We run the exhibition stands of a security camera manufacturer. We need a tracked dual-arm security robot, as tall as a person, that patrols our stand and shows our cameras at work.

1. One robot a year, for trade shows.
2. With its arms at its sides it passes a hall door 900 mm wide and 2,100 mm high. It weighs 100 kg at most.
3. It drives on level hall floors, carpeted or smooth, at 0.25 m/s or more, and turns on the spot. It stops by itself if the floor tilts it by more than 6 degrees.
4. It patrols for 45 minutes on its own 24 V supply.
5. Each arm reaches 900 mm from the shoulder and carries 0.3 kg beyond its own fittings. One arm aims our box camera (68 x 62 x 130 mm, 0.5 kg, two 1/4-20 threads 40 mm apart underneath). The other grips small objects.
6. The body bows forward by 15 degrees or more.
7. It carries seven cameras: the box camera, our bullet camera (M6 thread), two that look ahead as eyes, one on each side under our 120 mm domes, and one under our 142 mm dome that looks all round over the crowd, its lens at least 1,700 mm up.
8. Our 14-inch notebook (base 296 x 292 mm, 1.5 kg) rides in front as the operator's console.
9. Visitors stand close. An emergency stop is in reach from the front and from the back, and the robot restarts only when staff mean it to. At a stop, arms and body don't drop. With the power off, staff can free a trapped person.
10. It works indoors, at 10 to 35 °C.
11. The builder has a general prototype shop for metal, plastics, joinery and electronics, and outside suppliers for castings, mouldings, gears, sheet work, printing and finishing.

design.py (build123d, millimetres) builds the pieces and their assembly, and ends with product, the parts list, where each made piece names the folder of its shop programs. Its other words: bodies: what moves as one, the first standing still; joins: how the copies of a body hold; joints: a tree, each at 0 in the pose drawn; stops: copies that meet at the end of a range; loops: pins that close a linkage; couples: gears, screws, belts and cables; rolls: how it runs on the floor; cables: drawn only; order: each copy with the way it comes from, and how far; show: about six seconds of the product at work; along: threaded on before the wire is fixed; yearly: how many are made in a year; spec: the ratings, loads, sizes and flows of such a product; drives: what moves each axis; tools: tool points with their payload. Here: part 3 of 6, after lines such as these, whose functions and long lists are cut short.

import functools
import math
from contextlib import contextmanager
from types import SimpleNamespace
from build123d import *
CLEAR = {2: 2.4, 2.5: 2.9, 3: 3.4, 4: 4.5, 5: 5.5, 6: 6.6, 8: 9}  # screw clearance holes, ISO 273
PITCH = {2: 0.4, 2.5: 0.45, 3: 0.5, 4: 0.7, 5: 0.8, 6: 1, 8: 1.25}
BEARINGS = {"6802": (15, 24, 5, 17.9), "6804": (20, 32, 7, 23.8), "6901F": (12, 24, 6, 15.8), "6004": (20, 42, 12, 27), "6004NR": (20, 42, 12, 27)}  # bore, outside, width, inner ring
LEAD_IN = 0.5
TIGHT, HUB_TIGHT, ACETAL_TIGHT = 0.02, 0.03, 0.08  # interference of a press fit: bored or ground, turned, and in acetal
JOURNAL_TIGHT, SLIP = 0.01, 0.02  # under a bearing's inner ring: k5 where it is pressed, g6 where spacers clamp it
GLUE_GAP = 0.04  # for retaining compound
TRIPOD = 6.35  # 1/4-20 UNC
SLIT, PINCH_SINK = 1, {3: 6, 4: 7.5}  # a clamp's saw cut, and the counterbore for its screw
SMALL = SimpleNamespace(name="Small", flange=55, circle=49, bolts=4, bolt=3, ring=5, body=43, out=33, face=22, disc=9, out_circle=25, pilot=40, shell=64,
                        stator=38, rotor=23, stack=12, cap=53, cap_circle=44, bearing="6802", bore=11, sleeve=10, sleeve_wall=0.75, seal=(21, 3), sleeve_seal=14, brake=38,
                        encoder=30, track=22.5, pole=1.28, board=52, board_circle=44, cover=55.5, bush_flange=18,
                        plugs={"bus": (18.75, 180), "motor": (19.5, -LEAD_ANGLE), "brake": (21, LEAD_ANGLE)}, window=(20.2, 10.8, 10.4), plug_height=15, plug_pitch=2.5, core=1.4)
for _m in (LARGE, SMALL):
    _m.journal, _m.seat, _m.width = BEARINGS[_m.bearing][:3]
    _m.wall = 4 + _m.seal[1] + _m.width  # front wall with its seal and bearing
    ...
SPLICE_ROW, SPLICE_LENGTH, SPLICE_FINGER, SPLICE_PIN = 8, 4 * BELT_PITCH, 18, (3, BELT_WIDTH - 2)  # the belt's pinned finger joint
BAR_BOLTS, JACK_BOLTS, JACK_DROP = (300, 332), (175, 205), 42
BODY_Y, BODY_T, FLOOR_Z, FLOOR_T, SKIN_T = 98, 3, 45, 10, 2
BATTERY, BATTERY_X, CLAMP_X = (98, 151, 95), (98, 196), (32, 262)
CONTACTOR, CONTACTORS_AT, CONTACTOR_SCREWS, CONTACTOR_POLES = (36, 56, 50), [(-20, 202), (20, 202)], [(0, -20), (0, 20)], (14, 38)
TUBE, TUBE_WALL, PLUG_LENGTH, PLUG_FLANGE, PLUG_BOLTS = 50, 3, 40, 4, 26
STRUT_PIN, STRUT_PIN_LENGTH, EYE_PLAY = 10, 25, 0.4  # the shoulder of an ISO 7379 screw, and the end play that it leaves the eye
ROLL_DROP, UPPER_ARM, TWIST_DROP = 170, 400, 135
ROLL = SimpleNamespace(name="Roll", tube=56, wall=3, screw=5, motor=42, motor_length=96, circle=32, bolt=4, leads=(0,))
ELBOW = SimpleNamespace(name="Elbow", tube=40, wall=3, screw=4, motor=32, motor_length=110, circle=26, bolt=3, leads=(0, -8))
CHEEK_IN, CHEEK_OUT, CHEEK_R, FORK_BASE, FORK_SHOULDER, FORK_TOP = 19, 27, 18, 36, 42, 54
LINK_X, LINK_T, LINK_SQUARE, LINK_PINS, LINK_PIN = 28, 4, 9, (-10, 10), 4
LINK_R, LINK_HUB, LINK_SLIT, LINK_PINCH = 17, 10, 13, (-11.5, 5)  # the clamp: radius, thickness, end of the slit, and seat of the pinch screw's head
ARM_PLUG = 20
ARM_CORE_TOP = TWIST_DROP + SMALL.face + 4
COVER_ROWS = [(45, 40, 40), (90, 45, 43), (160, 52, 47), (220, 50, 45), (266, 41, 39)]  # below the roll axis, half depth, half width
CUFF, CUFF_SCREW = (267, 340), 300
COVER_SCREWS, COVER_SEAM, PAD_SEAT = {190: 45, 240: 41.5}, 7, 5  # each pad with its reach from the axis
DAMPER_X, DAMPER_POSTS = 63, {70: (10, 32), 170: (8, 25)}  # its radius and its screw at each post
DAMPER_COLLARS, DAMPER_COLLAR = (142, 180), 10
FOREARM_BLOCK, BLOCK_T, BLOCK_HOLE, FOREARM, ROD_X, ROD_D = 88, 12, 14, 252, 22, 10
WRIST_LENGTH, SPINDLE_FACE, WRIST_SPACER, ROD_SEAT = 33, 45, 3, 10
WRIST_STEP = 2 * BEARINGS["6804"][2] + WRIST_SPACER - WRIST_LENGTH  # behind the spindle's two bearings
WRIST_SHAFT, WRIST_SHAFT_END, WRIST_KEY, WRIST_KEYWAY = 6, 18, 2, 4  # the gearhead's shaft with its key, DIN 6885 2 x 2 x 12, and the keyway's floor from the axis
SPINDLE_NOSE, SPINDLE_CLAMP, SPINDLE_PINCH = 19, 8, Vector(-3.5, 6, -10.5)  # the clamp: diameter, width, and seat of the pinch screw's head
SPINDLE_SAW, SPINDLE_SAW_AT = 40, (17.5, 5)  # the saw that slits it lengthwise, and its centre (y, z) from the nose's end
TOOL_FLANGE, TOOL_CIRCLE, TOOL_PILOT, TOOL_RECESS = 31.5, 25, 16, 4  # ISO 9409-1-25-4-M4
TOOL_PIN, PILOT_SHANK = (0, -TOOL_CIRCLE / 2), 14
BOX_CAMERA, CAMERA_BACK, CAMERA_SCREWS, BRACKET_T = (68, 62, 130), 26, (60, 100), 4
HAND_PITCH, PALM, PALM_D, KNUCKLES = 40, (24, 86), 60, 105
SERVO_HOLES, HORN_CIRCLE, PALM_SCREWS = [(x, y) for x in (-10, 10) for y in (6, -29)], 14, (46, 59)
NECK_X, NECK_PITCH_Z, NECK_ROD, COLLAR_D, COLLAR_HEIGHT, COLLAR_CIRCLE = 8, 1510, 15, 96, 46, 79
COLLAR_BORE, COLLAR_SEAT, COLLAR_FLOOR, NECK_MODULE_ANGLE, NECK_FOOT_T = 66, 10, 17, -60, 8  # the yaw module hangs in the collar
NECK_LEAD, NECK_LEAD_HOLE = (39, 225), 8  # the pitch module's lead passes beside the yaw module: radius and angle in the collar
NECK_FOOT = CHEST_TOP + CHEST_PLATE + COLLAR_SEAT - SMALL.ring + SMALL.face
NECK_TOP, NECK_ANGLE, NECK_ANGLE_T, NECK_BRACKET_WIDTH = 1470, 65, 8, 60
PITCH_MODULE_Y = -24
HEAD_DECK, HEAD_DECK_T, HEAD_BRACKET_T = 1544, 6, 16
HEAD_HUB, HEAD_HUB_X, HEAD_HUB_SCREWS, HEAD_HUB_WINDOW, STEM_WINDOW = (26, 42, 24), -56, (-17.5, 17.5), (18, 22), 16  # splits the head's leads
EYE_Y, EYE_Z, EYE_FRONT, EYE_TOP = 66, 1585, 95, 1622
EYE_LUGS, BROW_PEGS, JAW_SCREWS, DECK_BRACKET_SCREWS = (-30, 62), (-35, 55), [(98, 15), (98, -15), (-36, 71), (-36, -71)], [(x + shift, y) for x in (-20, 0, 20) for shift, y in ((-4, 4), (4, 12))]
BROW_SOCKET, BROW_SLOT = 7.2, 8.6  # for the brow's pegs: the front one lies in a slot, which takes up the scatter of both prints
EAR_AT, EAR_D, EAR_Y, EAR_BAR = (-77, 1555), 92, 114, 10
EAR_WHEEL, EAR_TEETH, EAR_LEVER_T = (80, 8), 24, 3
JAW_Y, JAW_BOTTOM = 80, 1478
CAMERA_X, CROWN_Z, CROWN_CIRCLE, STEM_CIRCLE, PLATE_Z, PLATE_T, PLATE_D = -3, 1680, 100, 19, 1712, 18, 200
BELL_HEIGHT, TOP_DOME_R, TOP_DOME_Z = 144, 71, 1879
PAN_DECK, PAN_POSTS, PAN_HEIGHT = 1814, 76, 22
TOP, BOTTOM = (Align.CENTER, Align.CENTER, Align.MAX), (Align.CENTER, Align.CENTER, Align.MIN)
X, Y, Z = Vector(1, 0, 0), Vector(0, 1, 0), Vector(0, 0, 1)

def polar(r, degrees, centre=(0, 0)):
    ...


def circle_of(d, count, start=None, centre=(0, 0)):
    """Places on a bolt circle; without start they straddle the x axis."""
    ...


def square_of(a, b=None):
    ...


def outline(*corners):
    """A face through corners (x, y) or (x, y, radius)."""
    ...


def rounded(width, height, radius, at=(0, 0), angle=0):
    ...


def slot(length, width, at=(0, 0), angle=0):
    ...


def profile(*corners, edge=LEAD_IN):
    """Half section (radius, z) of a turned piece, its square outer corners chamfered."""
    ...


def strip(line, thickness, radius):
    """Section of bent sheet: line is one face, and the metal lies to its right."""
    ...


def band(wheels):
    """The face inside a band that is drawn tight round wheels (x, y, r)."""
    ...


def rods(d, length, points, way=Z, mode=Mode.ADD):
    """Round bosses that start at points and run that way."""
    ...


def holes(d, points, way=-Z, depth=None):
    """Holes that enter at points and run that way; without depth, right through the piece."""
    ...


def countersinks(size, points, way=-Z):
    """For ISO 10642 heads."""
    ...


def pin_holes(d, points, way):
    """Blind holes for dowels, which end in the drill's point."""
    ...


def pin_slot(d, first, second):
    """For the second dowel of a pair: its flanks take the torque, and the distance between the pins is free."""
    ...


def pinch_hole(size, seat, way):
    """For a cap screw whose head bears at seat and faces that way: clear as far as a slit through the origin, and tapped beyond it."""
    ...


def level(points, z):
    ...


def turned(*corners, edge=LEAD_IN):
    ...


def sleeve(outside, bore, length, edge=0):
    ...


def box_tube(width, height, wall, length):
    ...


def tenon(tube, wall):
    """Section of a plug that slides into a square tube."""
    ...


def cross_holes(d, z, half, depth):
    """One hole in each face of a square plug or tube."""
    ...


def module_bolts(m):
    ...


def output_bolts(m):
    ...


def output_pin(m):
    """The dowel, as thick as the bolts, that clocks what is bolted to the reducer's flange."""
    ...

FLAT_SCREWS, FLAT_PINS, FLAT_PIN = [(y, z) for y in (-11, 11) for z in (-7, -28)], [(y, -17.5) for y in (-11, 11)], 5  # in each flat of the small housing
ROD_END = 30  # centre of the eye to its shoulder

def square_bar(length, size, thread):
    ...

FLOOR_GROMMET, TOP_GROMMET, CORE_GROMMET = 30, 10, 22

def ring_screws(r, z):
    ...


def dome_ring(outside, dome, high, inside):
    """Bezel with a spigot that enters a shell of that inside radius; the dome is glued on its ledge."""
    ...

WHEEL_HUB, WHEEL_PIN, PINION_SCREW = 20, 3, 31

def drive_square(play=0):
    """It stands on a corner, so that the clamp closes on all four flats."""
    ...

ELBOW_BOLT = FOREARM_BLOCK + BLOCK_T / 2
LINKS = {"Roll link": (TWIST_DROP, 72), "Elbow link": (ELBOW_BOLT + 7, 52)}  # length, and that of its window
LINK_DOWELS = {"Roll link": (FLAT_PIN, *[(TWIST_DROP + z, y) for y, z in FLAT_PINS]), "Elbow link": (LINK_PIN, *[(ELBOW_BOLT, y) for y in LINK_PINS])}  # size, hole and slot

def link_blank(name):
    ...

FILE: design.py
def link(name):
    """Its broached hub is slit, and a pinch screw shuts it on the shaft's square: no backlash, and 80 MPa at the flats' edges at peak torque."""
    with BuildPart() as piece:
        extrude(link_blank(name), LINK_HUB)
        with Locations((LINK_R, 0, LINK_T)):
            Box(LINKS[name][0], 3 * LINK_R, LINK_HUB, align=(Align.MIN, Align.CENTER, Align.MIN), mode=Mode.SUBTRACT)
        extrude(drive_square(), LINK_HUB, mode=Mode.SUBTRACT)
        with Locations((LINK_SLIT, 0, 0)):
            Box(2 * LINK_R, SLIT, LINK_HUB, align=(Align.MAX, Align.CENTER, Align.MIN), mode=Mode.SUBTRACT)
        pinch_hole(4, Vector(*LINK_PINCH, LINK_HUB / 2), Y)
        pin, first, second = LINK_DOWELS[name]
        holes(pin, [first])
        extrude(pin_slot(pin, first, second), LINK_T, mode=Mode.SUBTRACT)
    return piece.part


def make_roll_link():
    """Two dowels carry the roll torque in shear; four screws hold the link on."""
    with BuildPart() as piece:
        add(link("Roll link"))
        holes(CLEAR[4], [(TWIST_DROP + z, y) for y, z in FLAT_SCREWS])
    return piece.part


def make_elbow_link():
    with BuildPart() as piece:
        add(link("Elbow link"))
        holes(CLEAR[5], [(ELBOW_BOLT, 0)])
    return piece.part


# ---------------------------------------------------------------- upper arm: drawn from the roll axis down

def make_arm_plug():
    with BuildPart() as piece:
        extrude(rounded(ELBOW.tube, ELBOW.tube, 3), PLUG_FLANGE)
        extrude(tenon(ELBOW.tube, ELBOW.wall), ARM_PLUG)
        chamfer(piece.faces().sort_by(Axis.Z)[-1].edges(), LEAD_IN)
        holes(SMALL.sleeve + 0.1, [(0, 0)])
        holes(CLEAR[3], output_bolts(SMALL))
        pin_holes(SMALL.bolt, output_pin(SMALL), Z)
        holes(4, [(0, 0, 12)], X)
        holes(4, [(0, 0, 12)], Y)
    return piece.part


ARM_CABLE_HOLE = 214


def make_arm_core():
    low, half = FORK_SHOULDER - UPPER_ARM, ELBOW.tube / 2
    with BuildPart() as piece:
        add(Pos(0, 0, low) * box_tube(ELBOW.tube, ELBOW.tube, ELBOW.wall, -ARM_CORE_TOP - low))
        for z in (low + 6, -ARM_CORE_TOP - 8):
            cross_holes(CLEAR[4], z, half, ELBOW.wall)
        holes(3, [(0, 0, -drop) for drop in (*COVER_SCREWS, CUFF_SCREW)], Y)
        holes(CORE_GROMMET, [(-half, 0, -ARM_CABLE_HOLE)], X, ELBOW.wall)
    return piece.part


def arm_section(drop, deep, wide, wall=0):
    """Between an ellipse and a rounded square."""
    power = 2 / (2 + 0.7 * min(1, (drop - COVER_ROWS[0][0]) / 60))
    bent = lambda v: math.copysign(abs(v) ** power, v)
    with BuildSketch(Plane.XY.offset(-drop)) as sketch:
        with BuildLine():
            Spline(*[((deep - wall) * bent(x), (wide - wall) * bent(y)) for x, y in circle_of(2, 16)], periodic=True)
        make_face()
    return sketch.sketch


def core_pads(drop, reach):
    """Two pads that bear on the arm core, each with a sunk screw."""
    half = ELBOW.tube / 2
    for way in (Y, -Y):
        rods(13, reach - half, [way * (half + 0.1) - Z * drop], way)
        holes(CLEAR[3], [way * half - Z * drop], way, 40)
        holes(7, [way * (half + PAD_SEAT) - Z * drop], way, 40)


@functools.cache
def arm_shell():
    """It is split into cover and lid, which come off sideways with the arm whole."""
    top, r, _ = COVER_ROWS[0]
    with BuildPart() as recesses:
        extrude(Plane.XZ * rounded(14, 58, 4, (1, -197)), 60, both=True)
        loft([arm_section(*row, 1) for row in COVER_ROWS], mode=Mode.SUBTRACT)
    with BuildPart() as piece:
        loft([arm_section(*row) for row in COVER_ROWS])
        add(recesses.part, mode=Mode.SUBTRACT)
        rods(2 * r + 4, 6, [(0, 0, -top)], -Z)  # the rim
        loft([arm_section(*row, 2.5) for row in COVER_ROWS], mode=Mode.SUBTRACT)
        for z, (r, _) in DAMPER_POSTS.items():
            rods(12, DAMPER_X - r - 41.5, [(41.5, 0, -z)], X)
        for way in (Y, -Y):  # slits
            for x, drop, length in ((-8, 92, 56), (14, 232, 40)):
                extrude(Plane(way * 30 + Vector(x, 0, -drop), X, way) * slot(length, 6, angle=90), 30, mode=Mode.SUBTRACT)
            holes(4, [way * 30 + Vector(12, 0, -96)], way, 30)
        extrude(Plane.YZ.offset(30) * slot(32, 5, (-16, -208), 90), 30, mode=Mode.SUBTRACT)
        holes(3.5, [(0, 0, -220), (0, 0, -232)], Vector(polar(1, -38)), 60)
        for drop, reach in COVER_SCREWS.items():
            core_pads(drop, reach)
        holes(2.3, [(DAMPER_X, 0, -z) for z in DAMPER_POSTS], -X, 30)
        extrude(Plane.YZ * slot(30, 16, (3, -ARM_CABLE_HOLE - 6), 90), -70, mode=Mode.SUBTRACT)
    return piece.part


def arm_half(seam, keep):
    shell = arm_shell()
    with BuildPart() as piece:
        add(shell)
        split(bisect_by=Plane((0, seam, 0), z_dir=Y), keep=keep)
    return piece.part


def make_arm_cover():
    return arm_half(COVER_SEAM, Keep.BOTTOM)


def make_arm_lid():
    return arm_half(COVER_SEAM + 0.4, Keep.TOP)


def make_arm_cuff():
    top, low = CUFF
    with BuildPart() as piece:
        revolve(profile((35.5, -top), (38, -top), (37, -top - 30), (31.5, -low), (29, -low), (34.5, -top - 30), edge=0), Axis.Z)
        core_pads(CUFF_SCREW, 35)
    return piece.part


def make_damper():
    """The slim cylinder along the front of the upper arm: an ornament, which damps nothing."""
    with BuildPart() as piece:
        revolve(profile((0, -14), (5, -14), (5, -46), (10, -46), (10, -124), (8, -124), (8, -190), (6, -190), (6, -268), (0, -268)), Axis.Z)
        holes(CLEAR[3], [(0, 0, -z) for z in DAMPER_POSTS], X)
    return piece.part


def make_damper_collar():
    return sleeve(20, 16.1, DAMPER_COLLAR, LEAD_IN)


# ---------------------------------------------------------------- forearms and hands: along -z, the elbow bends toward +x

def make_forearm_block():
    with BuildPart() as piece:
        extrude(outline((LINK_X, -15, 2), (LINK_X, 15, 2), (12, 17, 6), (8, 29, 4), (-8, 29, 4), (-12, 17, 6), (-LINK_X, 15, 2), (-LINK_X, -15, 2), (-12, -17, 6), (-8, -29, 4), (8, -29, 4), (12, -17, 6)), BLOCK_T)
        holes(BLOCK_HOLE, [(0, 0)])
        holes(CLEAR[5], [(0, way * ROD_X) for way in (-1, 1)])
        for way in (X, -X):
            holes(5, [way * LINK_X + Z * BLOCK_T / 2], -way, 13)
            pin_holes(LINK_PIN, [way * LINK_X + Vector(0, y, BLOCK_T / 2) for y in LINK_PINS], -way)
    return piece.part


ROD_LENGTH = FOREARM - FOREARM_BLOCK - BLOCK_T


def make_forearm_rod():
    with BuildPart() as piece:
        Cylinder(ROD_D / 2, ROD_LENGTH, align=BOTTOM)
        holes(5, [(0, 0, 0)], Z, 15)
        holes(5, [(0, 0, ROD_LENGTH)], -Z, 15)
    return piece.part


def rod_sleeve(length, nose):
    bore = ROD_D / 2 + 0.05
    return turned((bore, 0), (10, 0), (10, length - nose), (7, length - nose + 4), (7, length), (bore, length))


def make_long_sleeve():
    return rod_sleeve(100, 12)


def make_short_sleeve():
    return rod_sleeve(56, 12)


def make_brass_sleeve():
    return rod_sleeve(48, 10)


WRIST_MOTOR_SCREWS, SPINDLE_TURN = circle_of(17, 3, 0), Rot(0, 0, -90)  # the spindle's x, with keyway and dowel, points to the tool pin


def make_wrist_housing():
    seat, step, pinch = (BEARINGS["6804"][1] + GLUE_GAP) / 2, WRIST_STEP, (SPINDLE_TURN * Pos(SPINDLE_PINCH)).position
    with BuildPart() as piece:
        revolve(profile((6, 0), (31, 0), (31, -15), (28, -15), (28, -WRIST_LENGTH), (seat, -WRIST_LENGTH), (seat, step), (seat - 2, step), (seat - 2, -4), (6, -4)), Axis.Z)
        holes(CLEAR[2], WRIST_MOTOR_SCREWS, depth=4)
        holes(CLEAR[5], [(way * ROD_X, 0) for way in (-1, 1)])
        holes(9, [(way * ROD_X, 0, -ROD_SEAT) for way in (-1, 1)], -Z, WRIST_LENGTH)
        holes(PINCH_SINK[3], [pinch], Y, 31)  # the way in for the pinch screw and its key
    return piece.part


def make_wrist_spindle():
    """Keyed to the gearhead's shaft, and clamped on it by the slit half of its nose."""
    r, step, nose, top = (BEARINGS["6804"][0] - GLUE_GAP) / 2, WRIST_STEP, SPINDLE_NOSE / 2, SPINDLE_PINCH.Z + SPINDLE_CLAMP / 2
    rim, recess, floor, bore, relief = TOOL_FLANGE / 2, TOOL_PILOT / 2, TOOL_RECESS - SPINDLE_FACE, WRIST_SHAFT / 2, -WRIST_SHAFT_END - 2
    with BuildPart() as piece:
        revolve(profile((bore, top), (nose, top), (nose, step), (r, step), (r, -WRIST_LENGTH), (11.5, -WRIST_LENGTH), (11.5, -WRIST_LENGTH - 2), (rim, -WRIST_LENGTH - 2), (rim, -SPINDLE_FACE),
                        (recess, -SPINDLE_FACE), (recess, floor), (6, floor), (6, relief), (bore, relief), edge=0.3), Axis.Z)
        holes(4, level(circle_of(TOOL_CIRCLE, 4), -SPINDLE_FACE), Z, 9)
        pin_holes(4, [(TOOL_CIRCLE / 2, 0, -SPINDLE_FACE)], Z)
        with Locations((0, 0, top)):
            Box(WRIST_KEYWAY, WRIST_KEY, SPINDLE_FACE, align=(Align.MIN, Align.CENTER, Align.MAX), mode=Mode.SUBTRACT)
            holes(SPINDLE_SAW, [(-SLIT / 2, *SPINDLE_SAW_AT)], X, SLIT)
        with Locations((SLIT / 2, 0, top - SPINDLE_CLAMP)):
            Box(SPINDLE_NOSE, SPINDLE_NOSE + 2, SLIT, align=(Align.MAX, Align.CENTER, Align.MAX), mode=Mode.SUBTRACT)
        pinch_hole(3, SPINDLE_PINCH, -X)
    return piece.part


def make_wrist_spacer():
    """Between the inner rings of the spindle's bearings"""
    return sleeve(23.5, 20.2, WRIST_SPACER, 0.3)


def make_flange_pilot():
    """Pressed into a hand's bracket, it centres that in the tool flange."""
    r, shank, top = TOOL_PILOT / 2 - SLIP, (PILOT_SHANK + HUB_TIGHT) / 2, TOOL_RECESS - 0.5
    return turned((5, -BRACKET_T), (shank, -BRACKET_T), (shank, 0), (r, 0), (r, top), (5, top), edge=0.3)


def tool_holes():
    holes(CLEAR[4], circle_of(TOOL_CIRCLE, 4), depth=BRACKET_T)
    holes(PILOT_SHANK, [(0, 0)], depth=BRACKET_T)
    holes(4, [TOOL_PIN], depth=BRACKET_T)

def make_wrist_gearmotor():
    with BuildPart() as piece:
        revolve(profile((3.03, -2), (5.99, -2), (5.99, 0), (11, 0), (11, 38), (10, 38), (10, 84), (0, 84), (0, 12), (4.55, 12), (4.55, 6.9), (3.03, 6.9), edge=0.3), Axis.Z)
        holes(2, WRIST_MOTOR_SCREWS, Z, 6)
        holes(7, [(0, 0, 84)], depth=5)  # sockets for supply and bus
        for way in (Y, -Y):
            holes(6, [way * 10 + Z * 68], -way, 3)
    return piece.part


def make_wrist_gearmotor_shaft():
    r = (WRIST_SHAFT - SLIP) / 2
    with BuildPart() as piece:
        revolve(profile((0, -WRIST_SHAFT_END), (r, -WRIST_SHAFT_END), (r, 7), (4.5, 7), (4.5, 11.9), (0, 11.9), edge=0.3), Axis.Z)
        with Locations((WRIST_KEYWAY - 0.2, 0, 0.5 - WRIST_SHAFT_END)):
            Box(WRIST_KEY, WRIST_KEY - SLIP, 12, align=(Align.MAX, Align.CENTER, Align.MIN))
    return piece.part


def make_camera_bracket():
    under = -BOX_CAMERA[0] / 2
    with BuildPart() as piece:
        extrude(Plane.XZ * strip([(under - BRACKET_T, -118), (under - BRACKET_T, 0), (18, 0)], BRACKET_T, BRACKET_T), 25, both=True)
        tool_holes()
        holes(7, [(under, 0, -z) for z in CAMERA_SCREWS], -X, BRACKET_T)  # for the camera's 1/4-20 mount
    return piece.part


def make_box_camera():
    high, wide, length = BOX_CAMERA
    front = -CAMERA_BACK - length
    with BuildPart() as piece:
        extrude(Plane.XY.offset(-CAMERA_BACK) * rounded(high, wide, 6), -length)
        for way in (Y, -Y):  # service doors
            extrude(Plane(way * wide / 2 + Vector(10, 0, -72), X, way) * rounded(26, 70, 2), -1, mode=Mode.SUBTRACT)
            extrude(Plane(way * wide / 2 + Vector(16, 0, -62), X, way) * slot(34, 3, angle=90), -2.5, mode=Mode.SUBTRACT)
        revolve(profile((0, front), (20, front), (20, front - 8), (27, front - 10), (27, front - 60), (23, front - 62), (23, front - 76), (18, front - 76), (18, front - 72), (0, front - 72), edge=0), Axis.Z)
        rods(11, 9, [(24, way * 16, -CAMERA_BACK) for way in (-1, 1)])  # video and supply sockets
        holes(TRIPOD, [(-high / 2, 0, -z) for z in CAMERA_SCREWS], X, 9)
    return piece.part


def lens(d):
    with BuildPart() as piece:
        with BuildSketch(Plane.XZ):
            with BuildLine():
                Polyline((0, 3), (0, 0), (d / 2, 0), (d / 2, 1.5))
                TangentArc((0, 3), (d / 2, 1.5), tangent=(1, 0))
            make_face()
        revolve(axis=Axis.Z)
    return piece.part


SERVO_HALF, HORN_FACE = 17, 19.5


def make_servo_case():
    with BuildPart() as piece:
        extrude(rounded(28, 46, 3, (0, -12)), SERVO_HALF, both=True)
        revolve(profile((0, SERVO_HALF), (9.03, SERVO_HALF), (9.03, 12), (10.05, 12), (10.05, 9.9), (0, 9.9), edge=0), Axis.Z, mode=Mode.SUBTRACT)
        holes(2.5, level(SERVO_HOLES, -SERVO_HALF), Z, 7)
    return piece.part


def make_servo_horn():
    with BuildPart() as piece:
        revolve(profile((0, 10), (10, 10), (10, 11.9), (9, 11.9), (9, SERVO_HALF + 0.2), (10.5, SERVO_HALF + 0.2), (10.5, HORN_FACE), (0, HORN_FACE), edge=0), Axis.Z)
        holes(2.5, level(circle_of(HORN_CIRCLE, 4), HORN_FACE), depth=7)
    return piece.part


def make_wrist_bracket():
    out = HORN_FACE + BRACKET_T
    with BuildPart() as piece:
        extrude(Plane.YZ * strip([(-18, 0), (out, 0), (out, -HAND_PITCH - 13)], BRACKET_T, BRACKET_T), 14, both=True)
        tool_holes()
        holes(CLEAR[2.5], [(x, out, z - HAND_PITCH) for x, z in circle_of(HORN_CIRCLE, 4)], -Y, BRACKET_T)
    return piece.part


def make_hand_plate():
    """Carries both servos; drawn in (x, z) from the wrist's pitch axis."""
    with BuildPart() as piece:
        extrude(rounded(28, KNUCKLES + 22, 3, (0, -KNUCKLES / 2)), 3)
        holes(CLEAR[2.5], SERVO_HOLES + [(x, -KNUCKLES - z) for x, z in SERVO_HOLES])
        holes(3, [(0, -z) for z in PALM_SCREWS])
    return piece.part


def shell_section(z, x, half, thick):
    with BuildSketch(Plane.XY.offset(z)) as sketch:
        with Locations((x, 0)):
            Ellipse(thick, half)
    return sketch.sketch


THUMB_ROOT = (PALM_D / 2, 0, -77)


def make_palm():
    """The barrel of the hand, with the curved shield that stands off its back."""
    r, (top, low) = PALM_D / 2, PALM
    with BuildPart() as piece:
        loft([shell_section(*row) for row in ((-10, -52, 10, 3), (-35, -60, 18, 6), (-72, -63, 20, 7), (-105, -57, 17, 5), (-128, -47, 9, 3))])
        rods(10, 33, [(1 - r, 0, z) for z in (-42, -76)], -X)
        revolve(profile((r - 3, -top), (r - 3, -low), (r, -low), (r + 1, -69), (r - 1, -68), (r - 1, -65), (r + 1, -64), (r, -top - 12), (r - 0.5, -top), edge=0), Axis.Z)
        rods(9, r - 21.5, [(0, -SERVO_HALF - 3, -z) for z in PALM_SCREWS], -Y)
        holes(CLEAR[3], [(0, -SERVO_HALF, -z) for z in PALM_SCREWS], -Y, 20)
        holes(6.5, [(0, -SERVO_HALF - 8, -z) for z in PALM_SCREWS], -Y, 20)
        rods(16, 7, [Vector(THUMB_ROOT) - X * 2], X)
        holes(10.2, [Vector(THUMB_ROOT) + X * 5], -X, 6)
    return piece.part


def digit(joints, y, width):
    """A finger: phalanges between round knuckles at joints (x, z)."""
    for a, b in zip(joints, joints[1:]):
        extrude(Plane.XZ.offset(-y) * band([(*a, 6), (*b, 5)]), width / 2 - 1.5, both=True)
    rods(16, width, [(x, y - width / 2, z) for x, z in joints[1:-1]], Y)


FINGER, FINGERS_Y, FINGER_RANGE = [(-20, -19), (-4, -40), (24, -40), (44, -20)], (-27, -9, 9, 27), (-45, 30)
THUMB_PAD, PAD_SQUEEZE = (20, 30, 2), 0.3
# The pad's face lies on a radius of the knuckle axis, where the fingertips end their swing
FINGER_REACH = math.hypot(*FINGER[-1])
PAD_ANGLE = math.degrees(math.atan2(FINGER[-1][1], FINGER[-1][0]) + math.asin((5 - PAD_SQUEEZE) / FINGER_REACH)) + FINGER_RANGE[1]
THUMB_SEAT = Vector(THUMB_ROOT) + X * 5
PAD_PLACE = Pos(Z * -KNUCKLES - THUMB_SEAT) * Rot(0, -PAD_ANGLE, 0) * Pos(FINGER_REACH, 0, 0)  # from the thumb's seat


def make_fingers():
    """Four fingers that close as one; their knuckle pins only show"""
    with BuildPart() as piece:
        extrude(Plane.XZ.offset(-HORN_FACE) * band([(0, 0, 12), (*FINGER[0], 7)]), -5)
        rods(15, 68, [(FINGER[0][0], -34, FINGER[0][1])], Y)
        for y in FINGERS_Y:
            digit(FINGER, y, 14)
        holes(CLEAR[2.5], [(x, HORN_FACE, z) for x, z in circle_of(HORN_CIRCLE, 4)], Y, 5)
        holes(6.2, [(x, 0, z) for x, z in FINGER[1:-1]], Y)
    return piece.part


def make_thumb():
    long, wide, thick = THUMB_PAD
    knuckle, (heel, toe, back) = (26, -3), [(PAD_PLACE * Pos(x, 0, z)).position for x, z in ((-long / 2, thick), (long / 2, thick), (-long / 2, thick + 4))]
    with BuildPart() as piece:
        rods(10, 10, [(-5, 0, 0)], X)
        rods(14, 8, [(0, 0, 0)], X)
        extrude(Plane.XZ * band([(8, 0, 6), (*knuckle, 5)]), 6.5, both=True)
        rods(16, 16, [(knuckle[0], -8, knuckle[1])], Y)
        extrude(Plane.XZ * outline((heel.X, heel.Z), (toe.X, toe.Z), (*knuckle, 2), (back.X, back.Z, 2)), wide / 2, both=True)
    return piece.part


def make_thumb_pad():
    with BuildPart() as piece:
        extrude(rounded(*THUMB_PAD[:2], 3), THUMB_PAD[2])
    return piece.part


# ---------------------------------------------------------------- neck and head: jaw, eye housings and brows drawn in place, from the floor

NECK_RODS = square_of(2 * NECK_ROD)
PITCH_MOUNT_Y = PITCH_MODULE_Y - SMALL.ring - NECK_ANGLE_T  # the bracket's outer face
PITCH_FACE_Y = PITCH_MODULE_Y - SMALL.face
DECK_SEAT = [(NECK_X + x, PITCH_FACE_Y - y) for x, y in DECK_BRACKET_SCREWS]
HEAD_ROOF = HEAD_DECK + HEAD_DECK_T
EYE_LUG_Y, EAR_SCREW_Y = 28, 20


def make_neck_collar():
    r, bore, pilot = COLLAR_D / 2, COLLAR_BORE / 2, SMALL.body / 2 + 0.03
    with BuildPart() as piece:
        revolve(profile((bore, 0), (r, 0), (r, COLLAR_HEIGHT), (r - 4, COLLAR_HEIGHT), (r - 4, COLLAR_FLOOR), (pilot, COLLAR_FLOOR), (pilot, COLLAR_SEAT), (bore, COLLAR_SEAT)), Axis.Z)
        holes(CLEAR[4], level(circle_of(COLLAR_CIRCLE, 4, 0), COLLAR_FLOOR), depth=COLLAR_FLOOR)
        holes(NECK_LEAD_HOLE, [polar(*NECK_LEAD)])
        holes(CLEAR[3], module_bolts(SMALL))
    return piece.part


def make_neck_foot():
    with BuildPart() as piece:
        Cylinder(29, NECK_FOOT_T, align=BOTTOM)
        holes(SMALL.sleeve + 0.1, [(0, 0)])
        holes(CLEAR[3], output_bolts(SMALL))
        holes(SMALL.bolt, output_pin(SMALL))
        countersinks(4, [polar(math.hypot(NECK_ROD, NECK_ROD), 90 * k) for k in range(4)], Z)
    return piece.part


def make_neck_rod():
    length = NECK_TOP - NECK_FOOT - NECK_FOOT_T
    with BuildPart() as piece:
        Cylinder(6, length, align=BOTTOM)
        holes(4, [(0, 0, 0)], Z, 14)
        holes(4, [(0, 0, length)], -Z, 14)
    return piece.part


NECK_BRACKET_AXIS, NECK_SEAT = (0, 0, NECK_PITCH_Z - NECK_TOP), round(SMALL.body + 0.06, 2)


def make_neck_bracket():
    """A length of angle, its outer corner on the x axis: one leg stands on the neck's rods, the other carries the pitch module."""
    side, wall, high = NECK_ANGLE, NECK_ANGLE_T, NECK_BRACKET_AXIS[2]
    with BuildPart() as piece:
        extrude(Plane.YZ * outline((0, 0), (side, 0), (side, wall), (wall, wall), (wall, side), (0, side)), NECK_BRACKET_WIDTH / 2, both=True)
        countersinks(4, [(x, y - PITCH_MOUNT_Y, wall) for x, y in NECK_RODS])
        holes(NECK_SEAT, [NECK_BRACKET_AXIS], Y)
        holes(CLEAR[3], [(x, 0, high + z) for x, z in module_bolts(SMALL)], Y)
    return piece.part


def make_head_bracket():
    """Drawn in (x, height) from the neck's pitch axis. Two rows of screws hold the deck against a push from the side."""
    top = HEAD_DECK - NECK_PITCH_Z
    with BuildPart() as piece:
        extrude(outline((-30, top, 2), (-30, 16, 10), (-17, -19, 12), (17, -19, 12), (30, 16, 10), (30, top, 2)), HEAD_BRACKET_T)
        holes(SMALL.sleeve + 0.1, [(0, 0)])
        holes(CLEAR[3], output_bolts(SMALL))
        holes(6.5, level(output_bolts(SMALL), HEAD_BRACKET_T), depth=3)
        pin_holes(SMALL.bolt, [(y, x) for x, y in output_pin(SMALL)], Z)
        holes(4, [(x, top, z) for x, z in DECK_BRACKET_SCREWS], -Y, 14)
    return piece.part


def make_head_deck():
    with BuildPart() as piece:
        extrude(outline((-88, -96, 8), (96, -96, 4), (108, -30, 6), (108, 30, 6), (96, 96, 4), (-88, 96, 8)), HEAD_DECK_T)
        countersinks(4, level(DECK_SEAT, HEAD_DECK_T))
        countersinks(3, [(CAMERA_X + x, y) for x, y in circle_of(STEM_CIRCLE, 3, 0)], Z)
        holes(CLEAR[4], [(EAR_AT[0], way * EAR_SCREW_Y) for way in (-1, 1)])
        holes(CLEAR[3], JAW_SCREWS + [(HEAD_HUB_X, y) for y in HEAD_HUB_SCREWS])
        holes(3, [(x, way * EYE_LUG_Y) for x in EYE_LUGS for way in (-1, 1)])
        for size, place in ((HEAD_HUB_WINDOW, (HEAD_HUB_X, 0)), ((48, 36), (62, 0)), ((44, 46), (64, -EYE_Y)), ((108, 46), (32, EYE_Y))):
            extrude(rounded(*size, 6, place), HEAD_DECK_T, mode=Mode.SUBTRACT)
    return piece.part


def make_head_hub():
    deep, wide, high = HEAD_HUB
    with BuildPart() as piece:
        Box(deep, wide, high, align=BOTTOM)
        holes(3, [(0, y) for y in HEAD_HUB_SCREWS], Z, 7)
        holes(8, [(0, y) for y in (-6, 6)], Z, 5)
        for way in (Y, -Y):
            holes(7, [way * wide / 2 + Z * STEM_WINDOW], -way, 5)
    return piece.part


def make_ear_bar():
    with BuildPart() as piece:
        add(square_bar(2 * EAR_Y, EAR_BAR, 5))
        holes(4, [(0, 0, way * EAR_SCREW_Y) for way in (-1, 1)], Y)
    return piece.part


def make_ear_wheel():
    """The toothed ring behind the ear: an ornament, which turns nothing."""
    r, thick = EAR_WHEEL[0] / 2, EAR_WHEEL[1]
    with BuildPart() as piece:
        with BuildSketch():
            Circle(r - 5)
            with PolarLocations(0, EAR_TEETH):
                add(outline((r - 6, -3.2), (r, -1.6), (r, 1.6), (r - 6, 3.2)))
            Rectangle(EAR_BAR + 0.3, EAR_BAR + 0.3, mode=Mode.SUBTRACT)
        extrude(amount=thick)
    return piece.part


def make_ear_lever():
    """An ornament behind the ear, with one arm toward the jaw's hub and one toward the brow."""
    tips = (44, -28, 9), (-12, 60, 7)
    with BuildPart() as piece:
        with BuildSketch():
            for tip in tips:
                add(band([(0, 0, 14), tip]))
            Rectangle(EAR_BAR + 0.3, EAR_BAR + 0.3, mode=Mode.SUBTRACT)
        extrude(amount=EAR_LEVER_T)
        holes(9, [tips[0][:2]])
    return piece.part


def make_ear():
    r, bore = EAR_D / 2, CLEAR[5] / 2
    return turned((bore, 0), (r - 14, 0), (r, 10), (r, 22), (r - 2, 24), (r - 7, 24), (r - 7, 17), (bore, 17))


def make_ear_disc():
    return sleeve(EAR_D - 15, CLEAR[5], 3)


def make_ear_boss():
    return turned((CLEAR[5] / 2, 0), (16, 0), (16, 2), (9, 6), (CLEAR[5] / 2, 6))


JAW_WINDOW, JAW_HUB_X = (63, 1519), -4


def make_jaw():
    front, top = 110, HEAD_DECK
    side = lambda w: outline((-46 - w, top + w), (-46 - w, 1502 + w), (-14, JAW_BOTTOM + w, 20), (62, JAW_BOTTOM + w, 60), (front - w, 1496 + w, 6), (front - w, top + w))
    with BuildPart() as piece:
        extrude(Plane.XZ * side(0), JAW_Y, both=True)
        extrude(Plane.XY.offset(1400) * rounded(220, 2 * JAW_Y, 8, (0, 0)), 200, mode=Mode.INTERSECT)
        extrude(Plane.XZ * side(3), JAW_Y - 4, both=True, mode=Mode.SUBTRACT)
        extrude(Plane.XY.offset(1400) * rounded(260, 150, 24, (-68, 0)), 125, mode=Mode.SUBTRACT)  # the neck's slot
        for x, y in JAW_SCREWS[:2]:
            with Locations((x + 2, y, top)):
                Box(16, 10, 14, align=TOP)
        with Locations(*level(JAW_SCREWS[2:], top)):
            Box(12, 12, 14, align=TOP)
        holes(2.3, level(JAW_SCREWS, top), depth=11)
        for way in (-1, 1):
            extrude(Plane.YZ.offset(front - 4) * rounded(28, 32, 3, (way * JAW_WINDOW[0], JAW_WINDOW[1])), 9)
            extrude(Plane.YZ.offset(front + 5) * rounded(20.4, 22.4, 2, (way * JAW_WINDOW[0], JAW_WINDOW[1])), -4, mode=Mode.SUBTRACT)
            extrude(Plane(Vector(64, way * JAW_Y, 1524), X, Y * way) * slot(70, 2.5), -1.2, mode=Mode.SUBTRACT)
            rods(14, 10, [(JAW_HUB_X, way * (JAW_Y - 1), NECK_PITCH_Z)], -Y * way)
            holes(3.3, [(JAW_HUB_X, way * JAW_Y, NECK_PITCH_Z)], -Y * way, 12)
        extrude(Plane.YZ.offset(front) * rounded(70, 26, 3, (0, 1520)), -1.5, mode=Mode.SUBTRACT)
        extrude(Plane.XZ * (side(0) - side(1.2)), 1, both=True, mode=Mode.SUBTRACT)  # the seam down the chin
    return piece.part


def make_jaw_window():
    with BuildPart() as piece:
        extrude(rounded(20, 22, 2), 3)
    return piece.part


def make_jaw_hub():
    return turned((CLEAR[4] / 2, 0), (26, 0), (26, 11), (22, 16), (14, 16), (14, 10), (CLEAR[4] / 2, 10))


def eye_housing():
    """The left one, open underneath."""
    half, back, high = 30, -70, EYE_TOP - HEAD_ROOF
    side = lambda w: outline((back + w, HEAD_ROOF - w), (EYE_FRONT - 2 * w, HEAD_ROOF - w), (EYE_FRONT - 2 * w, EYE_TOP - w, 4), (-45, EYE_TOP - w, 20), (back + w, EYE_TOP - 14 - w, 6))
    with BuildPart() as piece:
        extrude(Plane.XZ.offset(-EYE_Y) * side(0), half, both=True)
        extrude(Plane.XZ.offset(-EYE_Y) * side(3), half - 3, both=True, mode=Mode.SUBTRACT)
        flank = Plane.XZ.offset(-EYE_Y - half)
        extrude(flank * rounded(64, 6, 2, (28, 1608)), -3)
        extrude(flank * outline((40, 1560, 3), (92, 1556, 3), (92, 1578, 3), (56, 1598, 6), (40, 1590, 3)), -4)
        for length, centre in ((60, (-14, 1574)), (60, (-14, 1592)), (16, (52, 1616))):
            extrude(flank * slot(length, 2.5, centre), 1.2, mode=Mode.SUBTRACT)
        for x in EYE_LUGS:
            extrude(Plane.XY.offset(HEAD_ROOF) * rounded(14, 16, 2, (x, EYE_LUG_Y + 2)), 4)
        holes(CLEAR[3], [(x, EYE_LUG_Y, HEAD_ROOF) for x in EYE_LUGS], Z, 4)
        holes(9, [(HEAD_HUB_X, EYE_Y - half, HEAD_ROOF + STEM_WINDOW)], Y, 3)  # the camera's lead
        holes(48.2, [(EYE_FRONT, EYE_Y, EYE_Z)], -X, 7)
        rods(14, 8, [(x, EYE_Y, EYE_TOP - 1) for x in BROW_PEGS], -Z)
        holes(BROW_SOCKET, [(BROW_PEGS[0], EYE_Y, EYE_TOP)], depth=7)
        extrude(Plane.XY.offset(EYE_TOP) * slot(BROW_SLOT, BROW_SOCKET, (BROW_PEGS[1], EYE_Y)), -7, mode=Mode.SUBTRACT)
    return piece.part


def make_left_eye_housing():
    return eye_housing()


def make_right_eye_housing():
    with BuildPart() as piece:
        add(mirror(eye_housing(), Plane.XZ, mode=Mode.PRIVATE))
    return piece.part


EYE_CAMERA_SCREWS = circle_of(38, 2, 0)


def make_eye_barrel():
    with BuildPart() as piece:
        revolve(profile((10, -6), (24, -6), (24, 0), (30, 0), (30, 30), (27, 36), (24, 36), (24, 54), (18, 54), (18, 49), (15, 49), (15, 20), (10, 20)), Axis.Z)
        holes(2.5, level(EYE_CAMERA_SCREWS, -6), Z, 9)
    return piece.part


def make_eye_camera():
    with BuildPart() as piece:
        extrude(rounded(44, 16, 4), -2)
        extrude(rounded(28, 28, 2), -18)
        rods(18, 34, [(0, 0, 0)])
        holes(CLEAR[2.5], EYE_CAMERA_SCREWS)
    return piece.part


BROW_ROWS = [(-118, 60, 22, 1600, 14), (-100, 58, 36, 1622, 28), (-60, 57, 42, 1640, 31), (0, 57, 43, 1644, 31), (60, 57, 43, 1636, 29),
             (115, 56, 42, 1623, 25), (148, 44, 30, 1613, 17), (174, 22, 8, 1594, 6)]  # x, middle y, half width, middle height, half height
BROW_TIP = 5  # solid at the front end


def brow_body(wall=0):
    sections = []
    for x, y, half, z, high in BROW_ROWS:
        with BuildSketch(Plane.YZ.offset(max(x, BROW_ROWS[0][0] + wall))) as sketch:
            with Locations((y, z - wall)):
                Ellipse(half - 0.8 * wall, high)
        sections.append(sketch.sketch)
    return loft(sections, mode=Mode.PRIVATE)


def brow():
    """The left one: a shell that arches over the eye and dips toward the middle."""
    with BuildPart() as piece:
        add(brow_body())
        add(split(brow_body(4.5), Plane.YZ.offset(BROW_ROWS[-1][0] - BROW_TIP), Keep.BOTTOM, mode=Mode.PRIVATE), mode=Mode.SUBTRACT)
        edge = outline((-130, 1560), (-130, 1603), (-66, 1625, 40), (0, 1655, 50), (60, 1637, 120), (150, 1613, 60), (182, 1586), (182, 1560))
        extrude(Plane.XZ * edge, -120, mode=Mode.SUBTRACT)
        for x, top in zip(BROW_PEGS, (1671.5, 1663)):
            rods(11, top - EYE_TOP, [(x, EYE_Y, EYE_TOP)])
            rods(7, 6, [(x, EYE_Y, EYE_TOP)], -Z)
    return piece.part


def make_left_brow():
    return brow()


def make_right_brow():
    with BuildPart() as piece:
        add(mirror(brow(), Plane.XZ, mode=Mode.PRIVATE))
    return piece.part


def make_camera_stem():
    length = CROWN_Z - HEAD_ROOF
    with BuildPart() as piece:
        add(sleeve(26, 12, length))
        holes(3, circle_of(STEM_CIRCLE, 3, 0), Z, 11)
        holes(3, level(circle_of(STEM_CIRCLE, 3, 0), length), -Z, 11)
        holes(11, [(-13, 0, STEM_WINDOW)], X, 13)  # the dome camera's leads go in here
    return piece.part


CROWN_T, CROWN_POSTS = 4, circle_of(CROWN_CIRCLE, 8)
PLATE_RECESS, PLATE_BORE, BELL_FLOOR = 12, 40, 4
POST_LENGTH, LINER_Z = PLATE_Z + PLATE_RECESS - CROWN_Z - CROWN_T, HEAD_ROOF + STEM_WINDOW + 12


def make_crown():
    with BuildPart() as piece:
        Cylinder(CROWN_CIRCLE / 2 + 8, CROWN_T, align=BOTTOM)
        holes(12, [(0, 0)])
        holes(CLEAR[3], circle_of(STEM_CIRCLE, 3, 0))
        holes(CLEAR[4], CROWN_POSTS)
    return piece.part


def make_crown_post():
    with BuildPart() as piece:
        Cylinder(5, POST_LENGTH, align=BOTTOM)
        holes(4, [(0, 0, 0)], Z, 14)
        holes(4, [(0, 0, POST_LENGTH)], -Z, 14)
    return piece.part


def make_camera_plate():
    """Every second post holds the plate, and the others the bell."""
    r, bore = PLATE_D / 2, PLATE_BORE / 2
    with BuildPart() as piece:
        revolve(profile((r - 5, 0), (r, 0), (r, 10), (r - 24, PLATE_T), (bore, PLATE_T), (bore, PLATE_RECESS), (r - 22, PLATE_RECESS), (r - 5, 7)), Axis.Z)
        countersinks(4, level(CROWN_POSTS[::2], PLATE_T))
        holes(CLEAR[4], CROWN_POSTS[1::2])
    return piece.part


BELL = [(63, 0), (62.5, 40), (66, 76), (74, 110), (79, BELL_HEIGHT - 10)]


def make_camera_bell():
    spigot = PLATE_BORE / 2 - 0.3
    with BuildPart() as piece:
        with BuildSketch(Plane.XZ):
            with BuildLine():
                outer = Spline(*BELL)
                inner = Spline(*[(r - 3, max(z, BELL_FLOOR)) for r, z in BELL])
                Polyline(outer @ 0, (spigot, 0), (spigot, -3), (spigot - 1, -4), (16, -4), (16, BELL_FLOOR), inner @ 0)
                Polyline(outer @ 1, (79, BELL_HEIGHT - 1), (78, BELL_HEIGHT), (76, BELL_HEIGHT), inner @ 1)
            make_face()
        revolve(axis=Axis.Z)
        with BuildSketch(Plane.XZ):  # it flares into the plate
            with BuildLine():
                flare = ThreePointArc((74, 1), (65.5, 6), (62.2, 18))
                Polyline(flare @ 1, (61, 18), (61, 0), (74, 0), flare @ 0)
            make_face()
        revolve(axis=Axis.Z)
        rods(12, PAN_DECK - PLATE_Z - PLATE_T, circle_of(PAN_POSTS, 4))
        holes(2.3, level(circle_of(PAN_POSTS, 4), PAN_DECK - PLATE_Z - PLATE_T), depth=11)
        holes(CLEAR[4], CROWN_POSTS[1::2], Z, BELL_FLOOR)
        for point, way in ring_screws(79, BELL_HEIGHT - 4.5):
            holes(2.6, [point], -way, 4)
    return piece.part


def make_bell_ring():
    return dome_ring(79, TOP_DOME_R, 15, 76)


# The pan and tilt head inside the top dome
PAN_MOTOR, TILT_MOTOR = (44, PAN_HEIGHT, 30, 24, 10), (30, 14, 20, 14, 0)  # diameter, height, bolt circles of stator and rotor, bore
ZOOM_BLOCK, FORK_HALF = (56, 36, 36), 36


def gimbal_stator(d, high, circle, _, bore):
    with BuildPart() as piece:
        revolve(profile((bore / 2, 0), (d / 2, 0), (d / 2, 6), (d / 2 - 4, 6), (d / 2 - 4, high - 7), (d / 2 - 2.5, high - 7), (d / 2 - 2.5, high - 6), (bore / 2, high - 6), edge=0), Axis.Z)
        holes(2.5, circle_of(circle, 4), Z, 5.5)
    return piece.part


def gimbal_rotor(d, high, _, circle, bore):
    r = d / 2
    with BuildPart() as piece:
        revolve(profile((r, 6.3), (r, high), (bore / 2, high), (bore / 2, high - 5.9), (r - 2.45, high - 5.9), (r - 2.45, high - 7.1), (r - 3.97, high - 7.1), (r - 3.97, 6.3), edge=0), Axis.Z)
        holes(2.5, level(circle_of(circle, 4), high), depth=5)
    return piece.part


def make_pan_deck():
    with BuildPart() as piece:
        Cylinder(PAN_POSTS / 2 + 8, SKIN_T, align=BOTTOM)
        holes(14, [(0, 0)])
        holes(CLEAR[2.5], circle_of(PAN_MOTOR[2], 4))
        holes(CLEAR[3], circle_of(PAN_POSTS, 4))
    return piece.part


TILT_HEIGHT = TOP_DOME_Z + 22 - PAN_DECK - SKIN_T - PAN_HEIGHT  # level, the whole lens looks over the ring
CRADLE_Y = FORK_HALF - TILT_MOTOR[1]


def make_pan_fork():
    with BuildPart() as piece:
        extrude(Plane.YZ * strip([(FORK_HALF + SKIN_T, TILT_HEIGHT + 14), (FORK_HALF + SKIN_T, 0), (-18, 0)], SKIN_T, 2), 16, both=True)
        holes(10, [(0, 0)], Z, SKIN_T)
        holes(CLEAR[2.5], circle_of(PAN_MOTOR[3], 4), Z, SKIN_T)
        holes(CLEAR[2.5], [(x, FORK_HALF, TILT_HEIGHT + z) for x, z in circle_of(TILT_MOTOR[2], 4)], Y, SKIN_T)
    return piece.part


def make_tilt_cradle():
    top = ZOOM_BLOCK[2] / 2
    with BuildPart() as piece:
        extrude(Plane.YZ * strip([(-14, top + SKIN_T), (CRADLE_Y, top + SKIN_T), (CRADLE_Y, -11)], SKIN_T, 2), 13, both=True)
        holes(CLEAR[2.5], [(x, CRADLE_Y, z) for x, z in circle_of(TILT_MOTOR[3], 4)], -Y, SKIN_T)
        holes(CLEAR[2.5], [(way * 7, -2, top) for way in (-1, 1)], Z, SKIN_T)
    return piece.part


def make_zoom_block():
    with BuildPart() as piece:
        with Locations((-4, -2, 0)):
            Box(*ZOOM_BLOCK)
        rods(30, 16, [(ZOOM_BLOCK[0] / 2 - 4, -2, 0)], X)
        holes(24, [(ZOOM_BLOCK[0] / 2 + 12, -2, 0)], -X, 3)
        holes(2.5, [(way * 7, -2, ZOOM_BLOCK[2] / 2) for way in (-1, 1)], depth=6)
    return piece.part


# ---------------------------------------------------------------- the list of pieces

def made(material, finish, threads=None):
    return {"material": material, "finish": finish, **({"threads": threads} if threads else {})}


def bought(name, finish, grams, *threads, material="steel"):
    return {"bought": name, "finish": finish, "material": material, "grams": grams, **({"threads": [t for some in threads for t in some]} if threads else {})}


def tapped(d, points, way, depth, male=False, pitch=None):
    return [{"male": male, "d": d, "pitch": pitch or PITCH[d], "from": list(Vector(p)), "to": list(Vector(p) + way * depth)} for p in points]


ALU, SHEET, STAINLESS, SHAFT, NYLON = "aluminium 6061-T6", "aluminium 5052-H32", "stainless steel 304", "steel C45", "PA12"
SILVER, GREY, DARK, BLACK, BRIGHT = "#c4c6cc paint", "#8b9096 paint", "#4a4d55 paint", "#17181a paint", "aluminium"

pieces = {
    "Belt": bought("T20 polyurethane track belt 1680 x 108 with pinned finger joint, guide horns and 126 pads", "#5a4e45 rubber", 2500, material="TPU"),
    "Belt pin": bought("stainless belt joint pin {} x {}".format(*SPLICE_PIN), "stainless steel", 6),
    "Sprocket": made(ALU, "#77756c paint"),
    "Drive hub": made(ALU, BRIGHT),
    "Front hub": made(ALU, "#77756c paint"),
    "Idler": made("acetal (POM)", "black plastic"),
    "Axle": made("aluminium 7075-T6", BRIGHT),
    "Axle spacer": made(ALU, BRIGHT),
    "Inner plate": made(ALU, BLACK),
    "Crawler cover": made(ALU, "#a4a9b2 paint"),
    "Apex panel": made(SHEET, "#b2b8c8 paint"),
    "Rear panel": made(SHEET, "#a4a9b2 paint"),
    "Middle panel": made(SHEET, "#a4a9b2 paint"),
    "Lap panel": made(SHEET, SILVER),
    "Slanted bar": made(ALU, BRIGHT),
    "Bar rail": made(ALU, BRIGHT),
    "Jack block": made(ALU, BRIGHT, tapped(8, [(JACK_BOLTS[0] - 9, JACK_DROP, 6)], X, 28)),
    "Jack anvil": made(ALU, BRIGHT),
    "Long block": made(ALU, BRIGHT),
    "Short block": made(ALU, BRIGHT),
    "Crawler spacer": made(ALU, BRIGHT),
    "Tie rod": made(STAINLESS, "stainless steel"),
    "Rod end": bought("rod end M6 with spacer bushes", "chrome", 60, tapped(6, [(ROD_END, 0, 0)], X, 10, True)),
    "Hub cap": made(ALU, "#77756c paint"),
    "Hub ring": made(ALU, "#77756c paint"),
    "Tie stud": {"bought": "STUD M6x50"},
    "Lock nut": {"bought": "ISO7040 M6"},
    "Jack screw": {"bought": "ISO4017 M8x140"},
    "Jack nut": {"bought": "ISO4032 M8"},
    "Axle shoe": made(ALU, BLACK),
    "Inner jack": made(ALU, BLACK),
    "Body side": made(ALU, "#9da3b0 paint"),
    "Floor plate": made(ALU, BLACK, tapped(6, [(x, 0, 0) for x in CLAMP_X], Z, FLOOR_T)),
    "Cross bar": made(ALU, BRIGHT),
    "Column brace": made(ALU, BRIGHT),
    "Column strap": made(ALU, GREY),
    "Body skin": made(SHEET, SILVER),
    "Corner strip": made(SHEET, SILVER),
    "Body window": made("acrylic", "#15151a plastic"),
    "Back panel": made(SHEET, GREY),
    "Power board": made("FR4", "green plastic"),
    "Board standoff": {"bought": "STANDOFF M3x8"},
    "Battery": bought("sealed lead battery 12 V 12 Ah with M5 terminals", "black plastic", 3500, material="ABS"),
    "Battery fuse": bought("maxi blade fuse 32 V 50 A in a covered holder", "black plastic", 35, material="PA6"),
    "Battery frame": made(ALU, BRIGHT),
    "Battery clamp": made(ALU, BRIGHT),
    "Battery stud": {"bought": "ROD M6x120"},
    "Battery nut": {"bought": "ISO4032 M6"},
    "Main switch": bought("battery isolator switch 24 V 100 A", "#c0281e plastic", 70, tapped(22, [(0, 0, 0)], -Z, 12, True, 1), material="PA6"),
    "Stop button": bought("latching emergency stop button 22 mm with two break contacts, 24 V 6 A", "#c0281e plastic", 60, tapped(22, [(0, 0, 0)], -Z, 12, True, 1), material="PA6"),
    "Reset switch": bought("spring-return key switch 12 mm, 24 V 1 A, key free at rest", "chrome", 20, tapped(12, [(0, 0, 0)], -Z, 12, True, 1.5), material="brass"),
    "Release knob": bought("spring-return pull knob M12 with Bowden cable", "#e0b81e plastic", 45, tapped(12, [(0, 0, 0)], -Z, 12, True, 1.5), material="PA6"),
    "Contactor": bought("DC contactor 24 V 80 A with mirror contact, coil 4 W with varistor", "black plastic", 170, tapped(4, CONTACTOR_SCREWS, Z, 10), material="PA6"),
    "Safety relay": bought("two-channel safety relay 24 V 2 W with short-circuit detection, reset and feedback inputs, contacts 6 A", "#e0b81e plastic", 150, material="PA6"),
    "Tilt sensor": bought("two-axis tilt sensor 24 V 0.5 W with CAN", "black plastic", 25, material="PA6"),
    "Safety edge": bought("rubber safety edge 20 x 14 x 196 with 8k2 end resistor", "black rubber", 45, material="rubber"),
    "Ring nut 22": bought("panel nut M22 x 1", "black plastic", 4, tapped(22, [(0, 0, 0)], Z, 5, pitch=1), material="PA6"),
    "Charging socket": bought("charging socket M12, 30 V 8 A", "chrome", 20, tapped(12, [(0, 0, 0)], -Z, 12, True, 1.5), material="brass"),
    "Cable gland": bought("cable gland M12 x 1.5 for 7 mm", "black plastic", 6, tapped(12, [(0, 0, 0)], -Z, 12, True, 1.5), material="PA6"),
    "Ring nut 12": bought("panel nut M12 x 1.5", "black plastic", 2, tapped(12, [(0, 0, 0)], Z, 4, pitch=1.5), material="PA6"),
    "Copper pipe": made("copper", "copper"),
    "Tube plug": made(ALU, BRIGHT),
    "Column": made(ALU, GREY),
    "Column head": made(ALU, BRIGHT),
    "Waist shaft": made(SHAFT, "blackened steel"),
    "Waist spacer": made(ALU, BRIGHT),
    "Middle spacer": made(ALU, BRIGHT),
    "Peg": made("brass C360", "brass"),
    "Peg stud": {"bought": "ROD M8x40"},
    "Hip plate": made(ALU, GREY),
    "Hip deck": made(ALU, BRIGHT),
    "Strut boss": made("aluminium 7075-T6", BRIGHT),
    "Shoulder screw": bought(f"shoulder screw ISO 7379 {STRUT_PIN} x {STRUT_PIN_LENGTH} M8", "blackened steel", 30, tapped(8, [(0, 0, 0)], -Z, 13, True)),
    "Strut barrel": bought("inline screw actuator 24 V 800 N, 1000 N peak, 80 mm stroke, self-locking, with absolute encoder, driver and hand crank socket", "#a9aaa4 paint", 700, material="aluminium"),
    "Strut rod": bought("inline screw actuator 24 V 800 N, 1000 N peak, 80 mm stroke, self-locking, with absolute encoder, driver and hand crank socket", "chrome", 150),
    "Spine": made(ALU, BLACK),
    "Spine shroud": made(SHEET, "#6f7472 paint"),
    "Shroud plate": made(SHEET, GREY),
    "Waist box": made(SHEET, "#62667a paint"),
    "Large grommet": bought("grommet for a 26 mm hole", "black rubber", 2, material="rubber"),
    "Small grommet": bought("grommet for an 18 mm hole", "black rubber", 1, material="rubber"),
    "Core grommet": bought("grommet for a 22 mm hole in a 3 mm wall", "black rubber", 1.5, material="rubber"),
    "Hub grommet": bought("grommet for a 25 mm hole in a 3 mm wall", "black rubber", 1.8, material="rubber"),
    "Floor grommet": bought("grommet for a 30 mm hole in 8 mm plate", "black rubber", 3, material="rubber"),
    "Top grommet": bought("grommet for a 10 mm hole in 8 mm plate", "black rubber", 1, material="rubber"),
    "Clinch nut M3": {"bought": "CLINCH M3"},
    "Clinch nut M4": {"bought": "CLINCH M4"},
    "Clinch nut M5": {"bought": "CLINCH M5"},
    "Box lid": made(SHEET, GREY),
    "Controller": bought("CAN motion controller 24 V 10 W with safety edge input and feed-through terminals for 10 A", "black plastic", 450, material="aluminium"),
    "Video encoder": bought("eight-channel video encoder 12 V 8 W", "black plastic", 450, material="aluminium"),
    "Notebook adapter": bought("DC converter 24 V to 16 V 60 W", "black plastic", 110, material="aluminium"),
    "Tray": made(SHEET, SILVER),
    "Notebook clip": made(NYLON, BLACK),
    "Notebook base": bought("notebook computer 14 inch with torque hinge, 16 V 40 W", "#e4e4e8 plastic", 1050, material="ABS"),
    "Notebook lid": bought("notebook computer 14 inch with torque hinge, 16 V 40 W", "#cfd0d2 plastic", 280, material="ABS"),
    "Notebook screen": bought("notebook computer 14 inch with torque hinge, 16 V 40 W", "#14170f plastic", 200, material="glass"),
    "Chest side": made(ALU, "#949ca0 paint"),
    "Chest floor": made(ALU, BRIGHT),
    "Chest apron": made(SHEET, "#6f7472 paint"),
    "Chest top": made(ALU, GREY),
    "Chest front panel": made(SHEET, "#6f7472 paint"),
    "Chest back panel": made(SHEET, GREY),
    "Junction box": bought("sixteen-way fused junction box for 24 V 40 A, 12 V, CAN and video", "black plastic", 160, material="PA6"),
    "Breast": made(NYLON, "#b1b1b0 paint"),
    "Visor": made("acrylic", "#23202e plastic"),
    "Breast inlay": made("acrylic", "#23202e plastic"),
    "Top bar": made(ALU, "#949ca0 paint"),
    "Nut plate": made(ALU, BRIGHT),
    "Back bow": made(ALU, BLACK),
    "Bow rung": made(ALU, BLACK),
    "Horn": made(NYLON, "#85847c paint"),
    "Camera stalk": made(ALU, "#d3d0c4 paint"),
    "Bullet camera": bought("bullet camera 12 V 2 W on a ball swivel", "#dedbd0 plastic", 170, tapped(6, [(0, 0, 0)], -Z, 10, True), material="aluminium"),
    "Bullet lens": bought("lens cover glass 28 mm", "#1b1830 plastic", 4, material="glass"),
    "Shoulder shaft": made(ALU, BRIGHT),
    "Shoulder cone": made(NYLON, SILVER),
    "Pod": made(NYLON, SILVER),
    "Pod ring": made(NYLON, SILVER),
    "Pod dome": bought("smoked camera dome 120 mm", "#26242f plastic", 70, material="acrylic"),
    "Pod camera": bought("dome camera chassis 12 V 2 W", "black plastic", 120, material="ABS"),
    "Pod core": made(ALU, BRIGHT),
    "Arm hub": made("FR4", "green plastic"),
    "Roll fork": made("aluminium 7075-T6", BRIGHT),
    "Elbow fork": made("aluminium 7075-T6", BRIGHT),
    "Roll gearmotor": bought("brushless gear motor 42 mm 24 V 50 W, planetary 156:1 with 0.06 N m brake, absolute encoder, CAN driver and moulded lead", "black plastic", 600, tapped(ROLL.bolt, circle_of(ROLL.circle, 4), Z, 9)),
    "Roll gearmotor shaft": bought("brushless gear motor 42 mm 24 V 50 W, planetary 156:1 with 0.06 N m brake, absolute encoder, CAN driver and moulded lead", "steel", 30),
    "Elbow gearmotor": bought("brushless gear motor 32 mm 24 V 30 W, planetary 159:1 with 0.02 N m brake, absolute encoder, CAN driver and moulded leads in and out", "black plastic", 380, tapped(ELBOW.bolt, circle_of(ELBOW.circle, 4), Z, 9)),
    "Elbow gearmotor shaft": bought("brushless gear motor 32 mm 24 V 30 W, planetary 159:1 with 0.02 N m brake, absolute encoder, CAN driver and moulded leads in and out", "steel", 30),
    "Bevel wheel": bought("case-hardened bevel gear, module 1.5, 32 teeth, with its hub bored and cross-drilled to order", "blackened steel", 110),
    "Bevel pinion": bought("case-hardened bevel gear, module 1.5, 16 teeth, with keyway and ground nose to order", "blackened steel", 45, tapped(4, [(0, 9, PINION_SCREW)], -Y, 4)),
    "Wheel pin": bought("coiled spring pin ISO 8748 4 x 20", "blackened steel", 1.6),
    "Pinion steady": made("phosphor bronze", "bronze"),
    "Gear guard": made(NYLON, GREY),
    "Steady pin": bought("coiled spring pin ISO 8748 3 x 16", "blackened steel", 0.7),
    "Link shim": bought("shim ring 12 x 15 x 1", "steel", 0.5),
    "Pinion set screw": {"bought": "ISO4026 M4x5"},
    "Knuckle shaft": made("alloy steel 42CrMo4", "blackened steel"),
    "Link washer": bought("washer ISO 7093 M4", "zinc steel", 1),
    "Roll link": made("aluminium 7075-T6", BRIGHT),
    "Elbow link": made("aluminium 7075-T6", BRIGHT),
    "Arm plug": made(ALU, BRIGHT),
    "Plug liner": bought("silicone sleeve 10 x 8.5", "black rubber", 0.4, material="silicone"),
    "Foot liner": bought("silicone sleeve 10 x 8.5", "black rubber", 0.1, material="silicone"),
    "Bracket liner": bought("silicone sleeve 10 x 8.5", "black rubber", 0.3, material="silicone"),
    "Block liner": bought("silicone sleeve 14 x 11", "black rubber", 0.8, material="silicone"),
    "Arm core": made(ALU, BRIGHT),
    "Arm cover": made(NYLON, SILVER),
    "Arm lid": made(NYLON, SILVER),
    "Arm cuff": made(NYLON, SILVER),
    "Damper": made(ALU, BRIGHT),
    "Damper collar": made(ALU, DARK),
    "Forearm block": made(ALU, BRIGHT),
    "Forearm rod": made(ALU, BRIGHT),
    "Long sleeve": made(ALU, BRIGHT),
    "Short sleeve": made(ALU, BRIGHT),
    "Brass sleeve": made("brass C360", "brass"),
    "Wrist housing": made(ALU, DARK),
    "Wrist spindle": made("aluminium 7075-T6", BRIGHT),
    "Wrist spacer": made(ALU, BRIGHT),
    "Set screw": {"bought": "ISO4026 M3x5"},
    "Flange pilot": made(ALU, BRIGHT),
    "Wrist gearmotor": bought("brushless gear motor 22 mm 24 V 12 W, planetary 231:1 with keyed shaft, absolute encoder and CAN driver", "steel", 150, tapped(2, WRIST_MOTOR_SCREWS, Z, 6)),
    "Wrist gearmotor shaft": bought("brushless gear motor 22 mm 24 V 12 W, planetary 231:1 with keyed shaft, absolute encoder and CAN driver", "steel", 8),
    "Camera bracket": made(SHEET, SILVER),

    "Box camera": bought("box camera 12 V 4 W with a CS zoom lens", "#cdd0d8 plastic", 480, tapped(TRIPOD, [(-BOX_CAMERA[0] / 2, 0, -z) for z in CAMERA_SCREWS], X, 9, pitch=1.27), material="aluminium"),
    "Camera screw": bought("button head screw 1/4-20 UNC x 1/2", "blackened steel", 5, tapped(TRIPOD, [(0, 0, 0)], -Z, 12.7, True, 1.27)),
    "Camera washer": bought("washer 1/4 inch", "zinc steel", 1.5),
    "Lens": bought("lens cover glass 36 mm", "#1b1830 plastic", 6, material="glass"),
    "Servo case": bought("bus servo 24 V, 1 N m, 3.3 N m at stall", "black plastic", 75, tapped(2.5, level(SERVO_HOLES, -SERVO_HALF), Z, 7), material="aluminium"),
    "Servo horn": bought("bus servo 24 V, 1 N m, 3.3 N m at stall", BRIGHT, 7, tapped(2.5, level(circle_of(HORN_CIRCLE, 4), HORN_FACE), -Z, 7), material="aluminium"),
    "Wrist bracket": made(SHEET, DARK),
    "Hand plate": made(ALU, DARK),
    "Palm": made(NYLON, "#d6d6dc paint"),
    "Fingers": made(NYLON, "#2b2b28 paint"),
    "Thumb": made(NYLON, "#2b2b28 paint"),
    "Thumb pad": bought("self-adhesive rubber pad 20 x 30 x 2", "black rubber", 1.4, material="rubber"),
    "Finger pin": {"bought": "ISO2338 6x70"},
    "Neck collar": made(ALU, "#aab0b4 paint"),
    "Collar liner": bought("silicone sleeve 8 x 6", "black rubber", 0.7, material="silicone"),
    "Neck foot": made(ALU, BRIGHT),
    "Neck rod": made(STAINLESS, "stainless steel"),
    "Neck bracket": made(ALU, BRIGHT),
    "Head bracket": made(ALU, DARK),
    "Head deck": made(ALU, BLACK),
    "Head hub": bought("distributor for 24 V 2 A, 12 V, CAN and video, with keyed sockets", "black plastic", 25, tapped(3, [(0, y, 0) for y in HEAD_HUB_SCREWS], Z, 7), material="PA6"),
    "Ear bar": made(ALU, BLACK),
    "Ear wheel": made(NYLON, "#a6abb0 paint"),
    "Ear lever": made(ALU, DARK),
    "Ear": made(NYLON, SILVER),
    "Ear disc": made("acrylic", "black plastic"),
    "Ear boss": made(ALU, BRIGHT),
    "Jaw": made(NYLON, "#a6abb0 paint"),
    "Jaw window": made("acrylic", "black plastic"),
    "Jaw hub": made(ALU, BRIGHT),
    "Left eye housing": made(NYLON, "#7c817f paint"),
    "Right eye housing": made(NYLON, "#7c817f paint"),
    "Eye barrel": made(ALU, BRIGHT),
    "Eye camera": bought("board camera 12 V 1 W with lens", "black plastic", 30, material="ABS"),
